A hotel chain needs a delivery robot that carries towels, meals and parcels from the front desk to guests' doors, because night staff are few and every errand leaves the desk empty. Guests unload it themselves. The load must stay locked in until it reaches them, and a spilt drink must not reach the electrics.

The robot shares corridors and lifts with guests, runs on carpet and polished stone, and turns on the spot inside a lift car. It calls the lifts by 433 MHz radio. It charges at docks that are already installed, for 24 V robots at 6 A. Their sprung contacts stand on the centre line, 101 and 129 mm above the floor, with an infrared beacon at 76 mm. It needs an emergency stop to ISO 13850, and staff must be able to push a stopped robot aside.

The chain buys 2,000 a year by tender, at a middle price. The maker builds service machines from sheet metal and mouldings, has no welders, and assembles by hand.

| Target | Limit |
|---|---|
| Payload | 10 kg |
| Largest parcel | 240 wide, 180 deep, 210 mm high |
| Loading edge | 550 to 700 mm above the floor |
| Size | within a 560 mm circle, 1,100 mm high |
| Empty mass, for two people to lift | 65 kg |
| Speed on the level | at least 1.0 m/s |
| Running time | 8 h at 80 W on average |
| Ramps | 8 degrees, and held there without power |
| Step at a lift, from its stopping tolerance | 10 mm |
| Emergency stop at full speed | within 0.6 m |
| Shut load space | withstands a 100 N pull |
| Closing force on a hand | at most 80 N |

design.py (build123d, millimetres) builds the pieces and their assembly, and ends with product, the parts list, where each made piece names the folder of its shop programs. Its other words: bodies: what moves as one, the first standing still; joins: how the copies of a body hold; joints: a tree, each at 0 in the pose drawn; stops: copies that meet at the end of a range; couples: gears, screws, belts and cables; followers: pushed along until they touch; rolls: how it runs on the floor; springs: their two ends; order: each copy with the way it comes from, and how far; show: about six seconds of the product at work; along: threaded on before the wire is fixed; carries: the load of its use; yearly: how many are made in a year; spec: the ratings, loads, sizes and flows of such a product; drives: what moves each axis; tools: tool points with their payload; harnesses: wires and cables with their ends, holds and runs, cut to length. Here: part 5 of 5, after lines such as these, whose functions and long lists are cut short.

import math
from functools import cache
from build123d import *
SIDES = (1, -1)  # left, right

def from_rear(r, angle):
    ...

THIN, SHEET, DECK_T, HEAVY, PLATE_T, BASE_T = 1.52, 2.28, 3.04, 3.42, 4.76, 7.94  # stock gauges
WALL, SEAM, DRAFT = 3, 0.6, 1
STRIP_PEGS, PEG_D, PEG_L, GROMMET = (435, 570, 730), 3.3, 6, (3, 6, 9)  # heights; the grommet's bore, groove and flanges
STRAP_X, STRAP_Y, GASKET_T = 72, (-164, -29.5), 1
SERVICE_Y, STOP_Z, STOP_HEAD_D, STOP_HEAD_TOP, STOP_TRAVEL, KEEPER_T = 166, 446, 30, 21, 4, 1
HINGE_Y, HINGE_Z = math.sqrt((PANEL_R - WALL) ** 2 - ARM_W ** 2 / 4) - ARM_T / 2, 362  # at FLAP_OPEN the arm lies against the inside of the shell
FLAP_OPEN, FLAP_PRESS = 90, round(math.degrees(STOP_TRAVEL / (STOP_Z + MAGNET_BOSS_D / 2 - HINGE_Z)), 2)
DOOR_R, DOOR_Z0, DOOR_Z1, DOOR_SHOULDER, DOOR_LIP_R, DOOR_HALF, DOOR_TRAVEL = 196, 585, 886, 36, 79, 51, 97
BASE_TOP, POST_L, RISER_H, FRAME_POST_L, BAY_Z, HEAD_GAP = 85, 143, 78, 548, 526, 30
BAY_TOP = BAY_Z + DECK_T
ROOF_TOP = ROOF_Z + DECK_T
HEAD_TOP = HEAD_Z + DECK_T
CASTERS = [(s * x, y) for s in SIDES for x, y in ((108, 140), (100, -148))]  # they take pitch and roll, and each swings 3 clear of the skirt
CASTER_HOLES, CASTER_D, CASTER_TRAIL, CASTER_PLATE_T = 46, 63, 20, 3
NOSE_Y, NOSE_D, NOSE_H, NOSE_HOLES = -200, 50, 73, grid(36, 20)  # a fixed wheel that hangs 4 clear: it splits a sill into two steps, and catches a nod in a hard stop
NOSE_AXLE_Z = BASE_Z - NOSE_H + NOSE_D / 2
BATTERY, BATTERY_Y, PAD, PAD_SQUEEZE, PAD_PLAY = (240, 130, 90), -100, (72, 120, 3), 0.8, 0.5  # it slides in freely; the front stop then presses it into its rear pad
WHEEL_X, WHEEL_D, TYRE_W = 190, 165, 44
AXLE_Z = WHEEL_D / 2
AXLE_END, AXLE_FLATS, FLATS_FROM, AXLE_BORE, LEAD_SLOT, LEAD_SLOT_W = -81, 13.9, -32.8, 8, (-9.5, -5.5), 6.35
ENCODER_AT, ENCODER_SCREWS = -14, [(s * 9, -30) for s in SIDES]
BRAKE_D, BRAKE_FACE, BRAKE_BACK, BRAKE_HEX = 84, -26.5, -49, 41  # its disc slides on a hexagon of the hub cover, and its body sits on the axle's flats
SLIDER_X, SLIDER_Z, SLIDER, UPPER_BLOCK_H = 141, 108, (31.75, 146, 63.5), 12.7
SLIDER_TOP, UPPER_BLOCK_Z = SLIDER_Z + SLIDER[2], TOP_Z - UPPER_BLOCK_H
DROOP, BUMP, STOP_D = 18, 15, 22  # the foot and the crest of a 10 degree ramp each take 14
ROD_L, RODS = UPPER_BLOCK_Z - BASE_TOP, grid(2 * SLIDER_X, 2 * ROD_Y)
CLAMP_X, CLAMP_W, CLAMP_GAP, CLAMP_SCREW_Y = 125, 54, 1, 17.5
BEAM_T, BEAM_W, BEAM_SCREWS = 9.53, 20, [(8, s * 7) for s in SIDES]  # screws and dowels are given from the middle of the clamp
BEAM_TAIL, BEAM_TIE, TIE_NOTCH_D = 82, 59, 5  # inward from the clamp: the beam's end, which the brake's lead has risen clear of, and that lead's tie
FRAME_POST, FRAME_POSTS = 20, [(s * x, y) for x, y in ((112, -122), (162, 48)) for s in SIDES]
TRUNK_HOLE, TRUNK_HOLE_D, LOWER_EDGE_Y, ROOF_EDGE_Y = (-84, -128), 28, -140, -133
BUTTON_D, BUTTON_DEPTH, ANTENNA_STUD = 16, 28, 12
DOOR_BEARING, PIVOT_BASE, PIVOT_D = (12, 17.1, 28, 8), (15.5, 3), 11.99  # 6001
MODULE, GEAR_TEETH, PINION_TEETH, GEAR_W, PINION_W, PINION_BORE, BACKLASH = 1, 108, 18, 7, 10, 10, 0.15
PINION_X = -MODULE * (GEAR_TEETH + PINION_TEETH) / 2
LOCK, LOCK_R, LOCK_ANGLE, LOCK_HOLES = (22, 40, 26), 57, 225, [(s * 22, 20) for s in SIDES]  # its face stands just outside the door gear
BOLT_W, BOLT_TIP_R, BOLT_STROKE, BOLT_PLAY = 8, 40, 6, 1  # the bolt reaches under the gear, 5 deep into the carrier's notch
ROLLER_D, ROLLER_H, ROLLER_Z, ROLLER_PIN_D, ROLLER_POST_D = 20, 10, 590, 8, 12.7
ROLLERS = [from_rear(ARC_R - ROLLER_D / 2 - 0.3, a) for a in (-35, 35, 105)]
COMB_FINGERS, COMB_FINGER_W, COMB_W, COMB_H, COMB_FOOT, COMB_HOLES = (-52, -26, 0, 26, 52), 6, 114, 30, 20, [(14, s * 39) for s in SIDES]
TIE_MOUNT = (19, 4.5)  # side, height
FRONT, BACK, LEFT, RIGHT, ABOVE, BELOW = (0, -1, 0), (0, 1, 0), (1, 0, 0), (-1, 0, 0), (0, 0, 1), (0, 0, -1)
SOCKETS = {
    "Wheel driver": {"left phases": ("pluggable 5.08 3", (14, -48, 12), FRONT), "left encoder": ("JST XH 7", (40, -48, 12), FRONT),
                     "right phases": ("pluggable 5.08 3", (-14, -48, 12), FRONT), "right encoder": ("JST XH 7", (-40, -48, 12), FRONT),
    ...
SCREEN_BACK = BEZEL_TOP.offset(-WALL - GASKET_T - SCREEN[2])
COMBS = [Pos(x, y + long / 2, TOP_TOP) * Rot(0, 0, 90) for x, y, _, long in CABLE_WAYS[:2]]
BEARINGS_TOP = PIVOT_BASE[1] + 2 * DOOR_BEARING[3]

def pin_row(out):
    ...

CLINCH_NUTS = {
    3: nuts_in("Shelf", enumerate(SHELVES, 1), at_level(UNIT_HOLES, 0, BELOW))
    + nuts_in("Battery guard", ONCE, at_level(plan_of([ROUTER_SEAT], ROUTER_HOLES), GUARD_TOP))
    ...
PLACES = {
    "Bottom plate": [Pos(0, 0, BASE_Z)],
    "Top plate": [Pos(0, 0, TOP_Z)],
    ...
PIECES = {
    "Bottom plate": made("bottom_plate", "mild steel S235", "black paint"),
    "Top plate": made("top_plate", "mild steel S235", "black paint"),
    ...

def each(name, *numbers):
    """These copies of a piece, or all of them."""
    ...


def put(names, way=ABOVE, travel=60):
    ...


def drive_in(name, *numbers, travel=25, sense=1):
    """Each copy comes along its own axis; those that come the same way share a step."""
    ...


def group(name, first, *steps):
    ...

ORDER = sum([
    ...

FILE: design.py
    put("@rear shell", BACK, 260), drive_in("Rear shell screw"), drive_in("Seam screw", *range(1, 7)), put(each("Strip grommet"), FRONT, 25),
    group("cap", "Cap-1", put(each("Cap insert"), BELOW), put(each("Short cap leg") + each("Long cap leg"), BELOW), put("Screen gasket-1", BELOW), put("Touchscreen-1", BELOW),
          put(each("Screen strap"), BELOW), drive_in("Strap screw"), put(each("Speaker"), BELOW), put("Microphone gasket-1", BELOW), put("Microphone array-1", BELOW)),
    put("@cap", ABOVE, 80), drive_in("Cap screw", travel=15),

    group("fascia", "Fascia-1", put(each("Fascia sonar"), BACK, 30), drive_in("Sonar screw")), put("@fascia", FRONT, 220), drive_in("Fascia screw", travel=12),
    put("Front shell-1", FRONT, 260), drive_in("Slot screw", travel=120), drive_in("Seam screw", *range(7, 13)), put("Side strip-1", LEFT, 20), put("Side strip-2", RIGHT, 20)], [])


# ---------------------------------------------------------------- what moves

WHEEL_SIDES = ((1, "left"), (2, "right"))
BODIES = {"frame": ["Bottom plate-1"],
          "door": ["Door-1", "Door arc-1", "Door hub-1", "Door carrier-1", "Door gear-1", *each("Gear screw"), *each("Door screw"), *each("Door bearing outer")],
          "pinion": ["Pinion-1", "Pinion screw-1", "Door motor shaft-1", "Shaft washer-1", *[copy for name in PIECES if name.startswith("Clutch") for copy in each(name)]],  # as one until the clutch slips
          "stop head": ["Stop button head-1", "Magnet keeper-1"],
          "flap": ["Flap-1", "Flap magnet-1", "Flap arm-1", *each("Flap screw"), *each("Hinge pin")], "bolt": ["Door lock bolt-1"], "nose wheel": ["Nose wheel-1"]}
JOINTS = [{"name": "door", "type": "hinge", "on": "frame", "moves": "door", "at": [0, 0, ROOF_TOP + BEARINGS_TOP - DOOR_BEARING[3]], "axis": BELOW, "range": [0, DOOR_TRAVEL],
           "after": {"door lock": BOLT_STROKE}},
          {"name": "door lock", "type": "slide", "on": "frame", "moves": "bolt", "at": [*from_rear(LOCK_R, LOCK_ANGLE), ROOF_TOP + LOCK[2] / 2], "axis": [*from_rear(1, LOCK_ANGLE), 0], "range": [0, BOLT_STROKE]},
          {"name": "pinion", "type": "hinge", "on": "frame", "moves": "pinion", "at": [PINION_X, 0, HEAD_TOP], "axis": BELOW},
          {"name": "stop", "type": "slide", "on": "frame", "moves": "stop head", "at": [0, SERVICE_Y, STOP_Z], "axis": FRONT, "range": [0, STOP_TRAVEL], "holds_by": ["Stop button head-1", "Stop button-1"]},
          {"name": "flap", "type": "hinge", "on": "frame", "moves": "flap", "at": [0, HINGE_Y, HINGE_Z], "axis": RIGHT, "range": [-FLAP_PRESS, FLAP_OPEN], "holds_by": ["Flap magnet-1", "Magnet keeper-1"]},
          {"name": "nose wheel", "type": "hinge", "on": "frame", "moves": "nose wheel", "at": [0, NOSE_Y, NOSE_AXLE_Z], "axis": LEFT}]
JOINS = [["Mat-1", "Liner-1", "rests"], ["Door arc-1", "Door-1", "glue"], ["Bay light-1", "Roof deck-1", "glue"], ["Dock receiver-1", "Skirt-1", "glue"],
         ["Screen gasket-1", "Cap-1", "glue"], ["Screen gasket-1", "Touchscreen-1", "glue"], ["Microphone gasket-1", "Cap-1", "glue"], ["Microphone array-1", "Microphone gasket-1", "glue"],
         *[[pad, "Bottom plate-1", "glue"] for pad in each("Battery pad", 1, 2)], *[[pad, "Battery-1", "glue"] for pad in each("Battery pad", 3, 4)],
         *[[copy, "Cap-1", "glue"] for copy in each("Speaker")], *[[copy, "Flap-1", "glue"] for copy in each("Flap magnet")], *[[copy, "Flap arm-1", "press"] for copy in each("Hinge pin")],
         ["Trunk grommet-1", "Bay deck-1", "snap"], ["Stop surround-1", "Rear shell-1", "glue"],
         *[[copy, shell, "press"] for name, shell in (("Cap insert", "Cap-1"), ("Shell insert", "Rear shell-1")) for copy in each(name)],  # knurled, and melted in
         *[[copy, f"Side strip-{1 + k // len(STRIP_PEGS)}", "press"] for k, copy in enumerate(each("Strip grommet"))],  # the strips pull off by hand, to reach the seam screws
         ["Left cheek-1", "Rear shell-1", "glue"], ["Right cheek-1", "Rear shell-1", "glue"], ["Drain tube-1", "Gutter-1", "glue"], ["Magnet keeper-1", "Stop button head-1", "glue"],
         *[[f"Clinch nut M{size}-{k}", sheet, "press"] for size, nuts in CLINCH_NUTS.items() for k, (sheet, _) in enumerate(nuts, 1)],
         *[[copy, f"{seat}-1", "glue"] for seat, mounts in (("Bottom plate", (1, 2)), ("Top plate", (3, 4, 5)), ("Service panel", (6,)), ("Roof deck", (7, 8, 9)), ("Liner", (10, 11)),
                                                               ("Lower deck", (12,)), ("Head plate", (13,))) for copy in each("Tie mount", *mounts)],
         *[[copy, "Door hub-1", "press"] for copy in each("Door bearing outer")],
         *[[f"{stop}-{k}", f"Guide rod-{k}", "press"] for stop in ("Bump stop", "Droop ring") for k in range(1, 5)]]
for k, side in WHEEL_SIDES:
    pair, bushes, x = (2 * k - 1, 2 * k), each("Guide bush", *range(4 * k - 3, 4 * k + 1)), SIDES[k - 1]
    BODIES[f"{side} carriage"] = [*[f"{name}-{k}" for name in ("Axle beam", "Slider", "Axle", "Stator", "Stator key", "Encoder head", "Lead grommet", "Wheel brake")], *bushes,
                                  *[copy for name in ("Axle clamp", "Beam screw", "Clamp dowel", "Clamp screw", "Encoder screw", "Wheel bearing inner") for copy in each(name, *pair)]]
    BODIES[f"{side} wheel"] = [*[f"{name}-{k}" for name in ("Drum", "Hub cover", "Tyre", "Magnet ring", "Encoder ring", "Shaft seal", "Brake disc")],
                               *each("Wheel bearing outer", *pair), *each("Hub screw", *range(6 * k - 5, 6 * k + 1))]
    JOINTS += [{"name": f"{side} suspension", "type": "slide", "on": "frame", "moves": f"{side} carriage", "at": [x * SLIDER_X, 0, SLIDER_Z], "axis": ABOVE, "range": [-DROOP, BUMP]},  # under 0 only over a dip
               {"name": f"{side} wheel", "type": "hinge", "on": f"{side} carriage", "moves": f"{side} wheel", "at": [x * WHEEL_X, 0, AXLE_Z], "axis": LEFT}]
    JOINS += [*[[bush, f"Slider-{k}", "press"] for bush in bushes], *[[dowel, seat, "press"] for dowel in each("Clamp dowel", *pair) for seat in (f"Slider-{k}", f"Axle beam-{k}", f"Axle clamp-{pair[0]}")],
              [f"Wheel bearing outer-{pair[0]}", f"Drum-{k}", "press"], [f"Wheel bearing outer-{pair[1]}", f"Hub cover-{k}", "press"],
              *[[f"{a}-{k}", f"{b}-{k}", how] for a, b, how in (("Stator", "Axle", "press"), ("Stator key", "Axle", "press"), ("Lead grommet", "Axle", "press"), ("Shaft seal", "Hub cover", "press"),
                                                                ("Magnet ring", "Drum", "glue"), ("Tyre", "Drum", "glue"),
                                                                ("Encoder ring", "Hub cover", "glue"), ("Light strip", "Skirt", "glue"), ("Diffuser", "Skirt", "glue"), ("Skirt sonar", "Skirt", "glue"))]]
for k, (x, y) in enumerate(CASTERS, 1):
    BODIES |= {f"caster fork {k}": [f"Caster fork-{k}"], f"caster wheel {k}": [f"Caster wheel-{k}"]}
    JOINTS += [{"name": f"caster swivel {k}", "type": "hinge", "on": "frame", "moves": f"caster fork {k}", "at": [x, y, 70], "axis": ABOVE},
               {"name": f"caster wheel {k}", "type": "hinge", "on": f"caster fork {k}", "moves": f"caster wheel {k}", "at": [x, y + CASTER_TRAIL, CASTER_D / 2], "axis": LEFT}]
for k, (x, y) in enumerate(ROLLERS, 1):
    BODIES[f"roller {k}"] = [f"Roller-{k}"]
    JOINTS.append({"name": f"roller {k}", "type": "hinge", "on": "frame", "moves": f"roller {k}", "at": [x, y, ROLLER_Z + ROLLER_H / 2], "axis": ABOVE})


# ---------------------------------------------------------------- wiring
# Battery, 24 V 30 Ah: 20 A fuse (15 A rated load, 25 A for seconds), then the 30 A main relay, which the power switch closes. Its thermistor and its CAN gauge reach the controller by a lead of their own.
# CHARGE, 6 A: from the contacts through a switch, a diode, a shunt and a 7.5 A fuse. The controller reads the contacts' voltage and the current, and can open the switch; the dock alone closes it for a flat pack.
# DRIVE, 24 V, 12 A, 22 A peak: from the 30 A drive relay to the wheel driver, which feeds both hub motors with their Hall sensors and encoders. A diode returns the braking current.
# KEY and ON, 1.7 A: through a 3 A fuse to the buttons of the service panel.
# RUN: the stop button's first contact feeds the coils of the drive relay and of the precharge relay, so a stop leaves the driver no supply. The controller won't drive if either has stuck.
# GO: the second contact enables the driver and feeds the brakes.
# BRAKE_24V, 0.9 A: from GO or RELEASE to both spring brakes, which the controller lifts and then holds at half voltage. Without it they give 145 N, against 111 N on 10 degrees, and stop 1.2 m/s in 0.5 m.
# RELEASE: while this button is held, also with the robot switched off, the brakes lift and the door has power, so that staff can push a stopped robot and open it from the screen.
# DOOR_24V, 0.7 A: from RUN or RELEASE through the trunk to the door board's bridge, so the stop button cuts the door too. The worm is its brake.
# LOCK_LOW, 0.2 A from DOOR_24V: the door board draws the lock's bolt for half a second as the door starts. The bolt then rides on the carrier's rim until the door is shut again.
# +12V, 2.2 A: first converter on the base board, for computer, lidar and router. The computer's USB feeds the depth camera.
# +12V_BODY, 1.6 A: second converter, for the light ring and, through the trunk, screen, bay light and end switches.
# +5V and +3V3, 0.3 A: on each board, for controller, sonars, dock receiver, lift radio and the door's encoder.
# CAN links computer, wheel driver, battery and both boards.

def sonar_nets(side):
    return ["+5V", f"{side}_TRIG", f"{side}_ECHO", "GND"]


CAN, RING, UNIT_SUPPLY, BRAKE = ["CAN_H", "CAN_L", "GND"], ["+12V_BODY", "RING_LOW"], ["+12V", "GND"], ["BRAKE_24V", "BRAKE_LOW"]
TRUNK = ["+12V_BODY", "GND", "DOOR_24V", "GND", "CAN_H", "CAN_L"]
BASE_PLUGS = {"J1": ["GND", "BATTERY"], "J2": ["GND", "DRIVE"], "J3": ["GND", "CHARGE"], "J4": UNIT_SUPPLY, "J5": CAN, "J6": [*CAN, "GO", "RELEASE"], "J7": UNIT_SUPPLY, "J8": UNIT_SUPPLY,
              "J9": [*sonar_nets("FRONT"), *RING, "+5V", "DOCK", "GND"], "J10": [*sonar_nets("REAR"), *RING],
              "J11": ["KEY", "ON", "ON", "RUN", "ON", "GO", "KEY", "RELEASE"], "J12": ["+5V", "RADIO_TX", "RADIO_RX", "GND"], "J13": TRUNK,
              "J14": [*CAN, "PACK_NTC"], "J15": BRAKE, "J16": BRAKE}
DOOR_PLUGS = {"J1": TRUNK, "J3": [*sonar_nets("LEFT"), *sonar_nets("RIGHT")], "J4": ["+12V_HEAD", "GND"],
              "J2": ["MOTOR_A", "MOTOR_B", "+3V3", "ENCODER_A", "ENCODER_B", "GND", "+12V_HEAD", "AT_SHUT", "GND", "+12V_HEAD", "AT_OPEN", "GND", "+12V_HEAD", "LIGHT_LOW", "DOOR_24V", "LOCK_LOW"]}
COLOURS = ("white", "yellow", "green", "blue", "orange", "brown", "violet")
PHASES, ENCODER = ["U", "V", "W"], ["+5V", "GND", "A", "B", "HALL_U", "HALL_V", "HALL_W"]


def numbers(point):
    return [round(v, 3) for v in point]


def end(copy, by, at, out, row=None, **more):
    """An end on a copy, given in that piece's own frame."""
    name, _, k = copy.rpartition("-")
    frame = Plane(PLACES[name][int(k) - 1])
    way = lambda v: numbers(frame.from_local_coords(tuple(v)) - frame.origin)
    row = row or pin_row(out)
    return {"on": copy, "by": by, "at": numbers(frame.from_local_coords(at)), "out": way(out), "row": way(row), **more}


def socket(unit, name, k=1, **more):
    return end(f"{unit}-{k}", *SOCKETS[unit][name], **more)


def base(ref, **more):
    return {"board": "Base board-1", "ref": ref, **more}


def door(ref):
    return {"board": "Door board-1", "ref": ref}


def fork(at, along=ABOVE):
    return {"at": at, "along": along}


def on_mount(k, bundle):
    frame = Plane(PLACES["Tie mount"][k - 1])
    return {"tie": f"Tie mount-{k}", "at": numbers(frame.from_local_coords((0, 0, TIE_MOUNT[1] + bundle / 2 + 0.2))), "along": numbers(frame.x_dir)}


def on_post(k, face, z, bundle):
    return {"tie": f"Frame post-{k}", "at": numbers(Vector(*FRAME_POSTS[k - 1], z) + Vector(face) * (FRAME_POST / 2 + bundle / 2 + 0.2)), "along": ABOVE}


def wires(source, nets, *branches):
    """The pins of one plug, dealt out in turn. A branch is an end, its number of pins, the wire, and the amps."""
    targets = [(f"{to}.{pin}", size, amps) for to, count, size, amps in branches for pin in range(1, count + 1)]
    colour = lambda k, net: "black" if net == "GND" else "red" if net[0] == "+" or net in ("BATTERY", "DRIVE", "CHARGE") else COLOURS[k % len(COLOURS)]
    return [[net, f"{source}.{k + 1}", to, f"{size} {colour(k, net)}", amps] for k, (net, (to, size, amps)) in enumerate(zip(nets, targets))]


def on_comb(k, finger, bundle):
    return {"tie": f"Cable comb-{k}", "at": numbers(COMBS[k - 1].position + (COMB_FINGERS[finger], -bundle / 2 - 0.2, COMB_H - 12)), "along": ABOVE}


def lead(name, after, ref, unit, tie, way, size, amps, cover="twisted"):
    """From a plug of the base board, through one tie, to one unit."""
    nets = BASE_PLUGS[ref]
    return {"name": name, "after": after, "ends": {"board": base(ref), "unit": unit}, "holds": {"tie": tie}, "runs": [{"via": ["board", *way, "unit"], "cover": cover}],
            "wires": wires("board", nets, ("unit", len(nets), size, amps))}


def ready_made(name, after, kind, d, a, b, way, **holds):
    return {"name": name, "after": after, "ends": {"a": a, "b": b}, "holds": holds, "runs": [["a", *way, "b"]], "cables": [{"kind": kind, "d": d, "from": "a", "to": "b"}]}


def motor_lead(k, side):
    """Potted at the axle's slot, sleeved through its bore, with slack for the suspension."""
    at = lambda x, y, z: [SIDES[k - 1] * x, y, z]
    return {"name": f"{side.title()} hub motor", "after": f"Lead grommet-{k}",
            "ends": {"coils": end(f"Stator-{k}", "lead", (0, 34, -6), FRONT), "halls": end(f"Stator-{k}", "lead", (-9, 32.8, -6), FRONT),
                     "head": end(f"Encoder head-{k}", "lead", (0, -22, ENCODER_AT), ABOVE),
                     "phases": socket("Wheel driver", f"{side} phases", fitted_in_place=True, after="Unit screw-4"),
                     "encoder": socket("Wheel driver", f"{side} encoder", fitted_in_place=True, after="Unit screw-4")},
            "holds": {"hub": {"by": "glue", "on": f"Axle-{k}", "at": at(184, 0, 96), "along": ABOVE},
                      "mouth": {"by": f"Lead grommet-{k}", "at": at(WHEEL_X + AXLE_END + 2, 0, AXLE_Z), "along": LEFT}, "floor": {**on_mount(k, 5), "after": "Unit screw-4"}},
            "runs": [["coils", 22, "hub"], ["halls", 24, "hub"], ["head", 85, at(184, 14, 69), at(184, 20, 85), at(184, 12, 106), "hub"],
                     {"via": ["hub", 86, at(181, 0, 85), "mouth", 80, at(80, 5, 98), "floor"], "cover": "braid"},
                     ["floor", 70, at(17, 17, 100), "phases"], ["floor", 75, at(25, 11, 96), at(36, 33, 104), "encoder"]],
            "wires": wires("phases", PHASES, ("coils", 3, "AWG18 PTFE", 7)) + wires("encoder", ENCODER, ("head", 4, "AWG28 PTFE", 0.05), ("halls", 3, "AWG28 PTFE", 0.01))
            + [["+5V", "head.1", "halls.4", "AWG28 PTFE red", 0.02], ["GND", "head.2", "halls.5", "AWG28 PTFE black", 0.02]]}


def brake_lead(k, side, ref, finger, way):
    """Tied to its beam, and from there in a loop for the suspension to the comb."""
    return {"name": f"{side.title()} brake", "after": BOARD_ON, "ends": {"board": base(ref), "coil": end(f"Wheel brake-{k}", "lead", (30, 25, BRAKE_BACK), BELOW, BACK)},
            "holds": {"beam": {"tie": f"Axle beam-{k}", "at": [SIDES[k - 1] * (CLAMP_X - BEAM_TIE), (BEAM_W - CLAMP_W) / 2, SLIDER_Z + BEAM_T + 1.9], "along": LEFT}, "comb": on_comb(1, finger, 3.4)},
            "runs": [{"via": ["coil", *way, "board"], "cover": "sleeve"}],
            "wires": wires("board", BRAKE, ("coil", 2, "AWG24 flex", 0.46))}


BOARD_ON, SKIRT_ON, DECK_ON, DRIVE_ON = "Board screw-6", "@front skirt", "Deck screw-4", "Spacer screw-6"
HARNESSES = [
    *[motor_lead(k, side) for k, side in WHEEL_SIDES],
    brake_lead(1, "left", "J15", 3, [105, [114, 30, 113], [96, 2, 123], "beam", 200, [28, -14, 138], [36, 0, 190], "comb", 120, [-5, 12, 288]]),
    brake_lead(2, "right", "J16", 1, [82, [-116, -29.5, 112], [-100, -27, 121], "beam", 198, [-24, -14, 134], [-22, -18, 185], "comb", 90, [-44, 40, 284]]),
    lead("Battery data", BOARD_ON, "J14", end("Battery-1", "lead", (-85, BATTERY[1] / 2, 70), BACK), on_comb(1, 0, 2.3), [70, [-64, 28, 276], "tie", 135, [-76, 5, 180]], "AWG26", 0.05),
    lead("Battery", BOARD_ON, "J1", end("Battery-1", "lead", (85, BATTERY[1] / 2, 70), BACK), on_comb(1, 4, 10.2), [80, [50, 28, 292], "tie", 135, [70, 5, 175]], "AWG12 silicone", 15, "sleeve"),
    lead("Driver supply", BOARD_ON, "J2", socket("Wheel driver", "power"), on_comb(2, 4, 9.2), [85, [52, 163, 286], "tie", 160, [50, 190, 130]], "AWG12 silicone", 12),
    lead("Driver CAN", BOARD_ON, "J6", socket("Wheel driver", "can"), on_comb(2, 3, 3.8), [85, [25, 160, 278], "tie", 165, [24, 180, 125]], "AWG24", 0.1),
    lead("Computer supply", BOARD_ON, "J4", socket("Computer", "power"), on_comb(2, 1, 3.5), [85, [-29, 163, 282], "tie", 105, [-32, 186, 175]], "AWG20", 1.5),
    lead("Computer CAN", BOARD_ON, "J5", socket("Computer", "can"), on_comb(2, 2, 2), [90, [-7, 160, 278], "tie", 110, [-6, 180, 172]], "AWG26", 0.1),
    lead("Lidar supply", BOARD_ON, "J7", socket("Lidar", "power"), on_mount(5, 3.1), [150, [-28, 22, 272], [-30, -30, 252], "tie", 40], "AWG22", 0.35),
    lead("Router supply", BOARD_ON, "J8", socket("Router", "power"), on_comb(1, 2, 3.1), [60, [-6, 29, 274], "tie", 130, [-8, -30, 198]], "AWG22", 0.35),
    lead("Lift radio", "Unit screw-12", "J12", socket("Lift radio", "serial"), on_mount(12, 2.9), [125, [35, 53, 310], "tie", 75, [127, 38, 324]], "AWG26", 0.1, "sleeve"),
    ready_made("Router network", "Unit screw-8", "Cat6", 3.8, socket("Router", "lan"), socket("Computer", "router"), [100, [10, -14, 180]]),
    ready_made("Lidar network", BOARD_ON, "Cat6", 3.8, socket("Lidar", "lan"), socket("Computer", "lidar"), [180, [20, -60, 245], [28, -25, 205], [33, 5, 168]]),
    ready_made("Service port", "Panel screw-2", "USB cable", 4, end("Service port-1", "USB-C", (0, 0, -BUTTON_DEPTH), BELOW), socket("Computer", "service"),
               [350, [-8, 80, 410], [-18, 10, 320], [-18, -12, 215], [-14, 2, 170]]),
    *[ready_made(f"{side.title()} aerial", DECK_ON, "coax", 2.8, end(f"Antenna-{k}", "SMA", (0, 0, -ANTENNA_STUD), BELOW), socket("Router", f"{side} aerial"),
                 [108, [s * 137, -91, 468], "post", 310, [s * 95, -92, 365], [s * 45, -45, 330], [s * 40, -38, 225]], post=on_post(k, BACK, 425, 2.8))
      for (k, side), s in zip(WHEEL_SIDES, SIDES)],
    {"name": "Front skirt", "after": "Contact screw-2",  # the lugs go under their screws on the bench; the tail is led up through the top plate as the skirt goes on
     "ends": {"charge": base("J3", after=SKIRT_ON), "signals": base("J9", after=SKIRT_ON), "sonar": socket("Skirt sonar", "signal"), "dock": end("Dock receiver-1", "lead", (0, 10, 0), BACK),
              "ring": socket("Light strip", "lead"),
              **{name: end(f"Contact screw-{k}", "ring M4", (0, 0, 0), LEFT, ABOVE) for k, name in ((1, "plus"), (2, "minus"))}},
     "holds": {"low": fork([36, -224, 145]), "high": fork([46, -210, 195]), "front": {**on_mount(3, 6), "after": SKIRT_ON}, "back": {**on_mount(4, 6), "after": SKIRT_ON}},
     "runs": [["dock", 95, [12, -224, 82], [34, -224, 110], "low"], ["minus", 65, [30, -229, 110], "low"], ["plus", 33, "low"], ["low", 56, "high"],
              ["sonar", 70, [20, -219, 168], "high"], ["ring", 75, [28, -215, 205], [36, -212, 180], "high"],
              {"via": ["high", 140, [66, -182, 214], [84, -150, 230], "front", 90, "back"], "cover": "braid"},
              ["back", 85, [78, 22, 272], "charge"], ["back", 130, [72, 4, 255], [34, 10, 280], "signals"]],
     "wires": wires("charge", BASE_PLUGS["J3"], ("minus", 1, "AWG18", 6), ("plus", 1, "AWG18", 6))
     + wires("signals", BASE_PLUGS["J9"], ("sonar", 4, "AWG26", 0.05), ("ring", 2, "AWG24", 0.25), ("dock", 3, "AWG26", 0.01))},
    {"name": "Rear skirt", "after": "@rear skirt",
     "ends": {"board": base("J10"), "sonar": socket("Skirt sonar", "signal", 2), "ring": socket("Light strip", "lead", 2)},
     "holds": {"fork": fork([-52, 186, 218]), "tie": on_comb(2, 0, 3.9)},
     "runs": [["sonar", 100, [-25, 215, 170], "fork"], ["ring", 70, [-42, 202, 200], "fork"], {"via": ["fork", 34, "tie", 85, [-54, 163, 280], "board"], "cover": "sleeve"}],
     "wires": wires("board", BASE_PLUGS["J10"], ("sonar", 4, "AWG26", 0.05), ("ring", 2, "AWG24", 0.25))},
    {"name": "Service panel", "after": "Panel screw-2",
     "ends": {"board": base("J11"), **{name: end(f"{piece}-1", "solder", (0, 0, -BUTTON_DEPTH), BELOW, pitch=3)
                                       for name, piece in (("power", "Power switch"), ("stop", "Stop button"), ("release", "Release button"))}},
     "holds": {"fork": fork([30, 120, 412]), "mount": on_mount(6, 5.4)},
     "runs": [["power", 40, "fork"], ["stop", 58, "fork"], ["release", 90, [-10, 116, 438], "fork"], {"via": ["fork", 68, "mount", 182, [34, 125, 328], [8, 80, 305], "board"], "cover": "braid"}],
     "wires": wires("board", BASE_PLUGS["J11"], ("power", 2, "AWG24", 1.7), ("stop", 4, "AWG24", 0.95), ("release", 2, "AWG24", 1.6))},
    {"name": "Trunk", "after": DRIVE_ON,
     "ends": {"base": base("J13"), "door": door("J1"), "camera port": socket("Computer", "camera"), "screen port": socket("Computer", "screen"),
              "camera": socket("Depth camera", "usb"), "screen": socket("Touchscreen", "usb"), "feed": door("J4"), "screen supply": socket("Touchscreen", "power")},
     "holds": {"ports": fork([-50, -14, 225]), "riser": fork([-52, -18, 285]), "bay": fork([-88, -128, 560]), "head": fork([-100, -146, 850]),
               **{f"tie {k}": on_post(2, LEFT, z, bundle) for k, (z, bundle) in enumerate(((400, 9), (470, 9), (650, 8), (770, 8)), 1)}},
     "runs": [["camera port", 85, "ports"], ["screen port", 90, "ports"], ["ports", 63, "riser"], ["base", 100, [-52, 24, 274], [-54, -4, 258], "riser"],
              {"via": ["riser", 190, [-54, -28, 325], [-85, -95, 352], "tie 1", 73, "tie 2", 100, [*TRUNK_HOLE, BAY_Z], "bay"], "cover": "braid"},
              ["bay", 95, [-70, -134, 590], "door"], ["feed", 130, [-75, -150, 600], "tie 3"], ["bay", 95, "tie 3", 125, "tie 4", 90, "head"],
              ["head", 85, [-104, -162, 890], "camera"], ["head", 145, [-125, -135, 900], [-110, -122, 942], "screen"], ["head", 150, [-84, -140, 890], [-100, -104, 925], "screen supply"]],
     "wires": wires("base", TRUNK, ("door", 6, "AWG22", 1.1)) + wires("feed", DOOR_PLUGS["J4"], ("screen supply", 2, "AWG22", 0.7)),
     "cables": [{"kind": "USB cable", "d": 4, "from": f"{unit} port", "to": unit, "amps": 0.5} for unit in ("camera", "screen")]},
    {"name": "Roof", "after": "Post screw-8",
     "ends": {"board": door("J2"), "motor": socket("Door motor", "lead", after=DRIVE_ON), "light": socket("Bay light", "lead"), "lock": end("Door lock-1", "lead", (0, LOCK[1], LOCK[2] / 2), BACK),
              **{name: end(f"End switch-{k}", "lead", (19, 0, 3.5), LEFT) for k, name in ((1, "shut"), (2, "open"))}},
     "holds": {"low": on_post(2, FRONT, 620, 5.4), "middle": on_post(2, FRONT, 720, 5.4), "high": on_post(2, FRONT, 820, 5.4),
               "edge": on_mount(7, 5.4), "front": on_mount(8, 2.1), "side": on_mount(9, 2.1), "top": on_mount(13, 2.9)},
     "runs": [{"via": ["board", 125, [-70, -158, 585], "low", 105, "middle", 105, "high", 85, [-95, -141, 860], "edge"], "cover": "braid"},
              ["high", 125, [-110, -138, 870], [-100, -110, 903], "top", 85, [-128, -42, 908], "motor"], ["edge", 95, [-90, -42, 878], "light"],
              ["edge", 145, [-102, -30, 868], "side", 85, [-72, 66, 868], "shut"], ["edge", 95, [-62, -88, 868], "front", 105, [50, -72, 868], "open"], ["edge", 50, "lock"]],
     "wires": wires("board", DOOR_PLUGS["J2"], ("motor", 6, "AWG26", 0.3), ("shut", 3, "AWG26", 0.02), ("open", 3, "AWG26", 0.02), ("light", 2, "AWG26", 0.17), ("lock", 2, "AWG26", 0.21))},
    {"name": "Fascia", "after": DRIVE_ON,
     "ends": {"board": door("J3"), **{side: socket("Fascia sonar", "signal", k, keyed="label") for k, side in WHEEL_SIDES}},
     "holds": {"low": on_mount(10, 4), "high": on_mount(11, 4)},
     "runs": [{"via": ["board", 115, "low", 125, "high"], "cover": "braid"}, ["high", 130, [20, -135, 810], "left"], ["high", 140, [-40, -135, 810], "right"]],
     "wires": wires("board", DOOR_PLUGS["J3"], ("left", 4, "AWG26", 0.02), ("right", 4, "AWG26", 0.02))},
    {"name": "Speakers", "after": "Microphone array-1",
     "ends": {"screen": socket("Touchscreen", "speakers", keyed="colour"), **{side: end(f"Speaker-{k}", "solder", (0, -12, -12), FRONT, pitch=4) for k, side in WHEEL_SIDES}},
     "holds": {f"{side} strap": {"by": "tape", "on": f"Screen strap-{k}", "at": numbers(SCREEN_BACK.from_local_coords((s * STRAP_X, 15, -THIN - 1.2))), "along": numbers(SCREEN_BACK.y_dir)}
               for (k, side), s in zip(WHEEL_SIDES, SIDES)},
     "runs": [{"via": ["screen", 90, [48, -44, 938], "left strap", 115, [112, -108, 935], "left"], "cover": "twisted"},
              {"via": ["screen", 130, [0, -44, 932], "right strap", 105, [-110, -92, 928], "right"], "cover": "twisted"}],
     "wires": wires("screen", ["LEFT+", "LEFT-", "RIGHT+", "RIGHT-"], ("left", 2, "AWG26", 0.8), ("right", 2, "AWG26", 0.8))},
    {"name": "Microphones", "after": "Microphone array-1", "ends": {"screen": socket("Touchscreen", "microphones", keyed="colour"), "array": socket("Microphone array", "usb")},
     "runs": [{"via": ["screen", 70, "array"], "cover": "twisted"}], "wires": wires("screen", ["+5V", "D-", "D+", "GND"], ("array", 4, "AWG26", 0.2))},
]


product = {
    "name": "Hotel delivery robot",
    "yearly": 2000,
    "pieces": PIECES,
    "bodies": BODIES,
    "joins": JOINS,
    "joints": JOINTS,
    "stops": [*[{"joint": f"{side} suspension", "at": at, "between": [f"Slider-{k}", f"{stop}-{2 * k}"]} for k, side in WHEEL_SIDES for stop, at in (("Droop ring", -DROOP), ("Bump stop", BUMP))],
              {"joint": "flap", "at": FLAP_OPEN, "between": ["Flap arm-1", "Rear shell-1"]}],
    "followers": [{"joint": "stop", "between": ["Magnet keeper-1", "Flap-1"], "toward": -1}],
    "springs": [{"copy": f"Spring-{k}", "from": ["frame", [x, y, UPPER_BLOCK_Z]], "to": ["left carriage" if x > 0 else "right carriage", [x, y, SLIDER_TOP]]} for k, (x, y) in enumerate(RODS, 1)],
    "couples": [{"follows": "pinion", "drive": "door", "ratio": -GEAR_TEETH / PINION_TEETH, "between": ["Pinion-1", "Door gear-1"]}],
    "drives": [*[{"joint": f"{side} wheel", "by": [f"Stator-{k}", f"Magnet ring-{k}"], "rated": 5.5, "peak": 14, "speed": 834, "brake": True} for k, side in WHEEL_SIDES],  # 1.2 m/s, braking at 1.5 m/s2; on ramps 0.3 m/s and 0.15 m/s2
               {"joint": "door", "by": ["Door motor-1", "Door motor shaft-1"], "rated": 2, "peak": 4.2, "speed": 40, "brake": True},  # the clutch slips at the peak
               {"joint": "door lock", "by": ["Door lock-1", "Door lock bolt-1"], "rated": 3, "peak": 3, "speed": 60}],
    "rolls": {"along": FRONT, "wheels": [[f"{side} wheel", f"Tyre-{k}"] for k, side in WHEEL_SIDES] + [[f"caster wheel {k}", f"Caster wheel-{k}"] for k in range(1, 5)]},
    "tools": [{"on": "Liner-1", "at": [0, 25, BAY_TOP + WALL], "payload_kg": 10}],
    "carries": [{"on": ["Mat-1"], "newtons": 100}],
    "order": ORDER,
    "harnesses": HARNESSES,
    "show": [{"light": True, "seconds": 0.3}, {"move": {"roll": 800}, "seconds": 1.7}, {"move": {"door lock": BOLT_STROKE}, "seconds": 0.2}, {"move": {"door": DOOR_TRAVEL}, "seconds": 2.5},
             {"move": {"door": 0}, "seconds": 2.5}, {"move": {"door lock": 0}, "seconds": 0.2}, {"move": {"roll": 0}, "seconds": 1.7}],
    "spec": {"size": [500, 500, 975], "grams": 55000, "volts": 24, "watts": 80, "run_hours": 8},
}
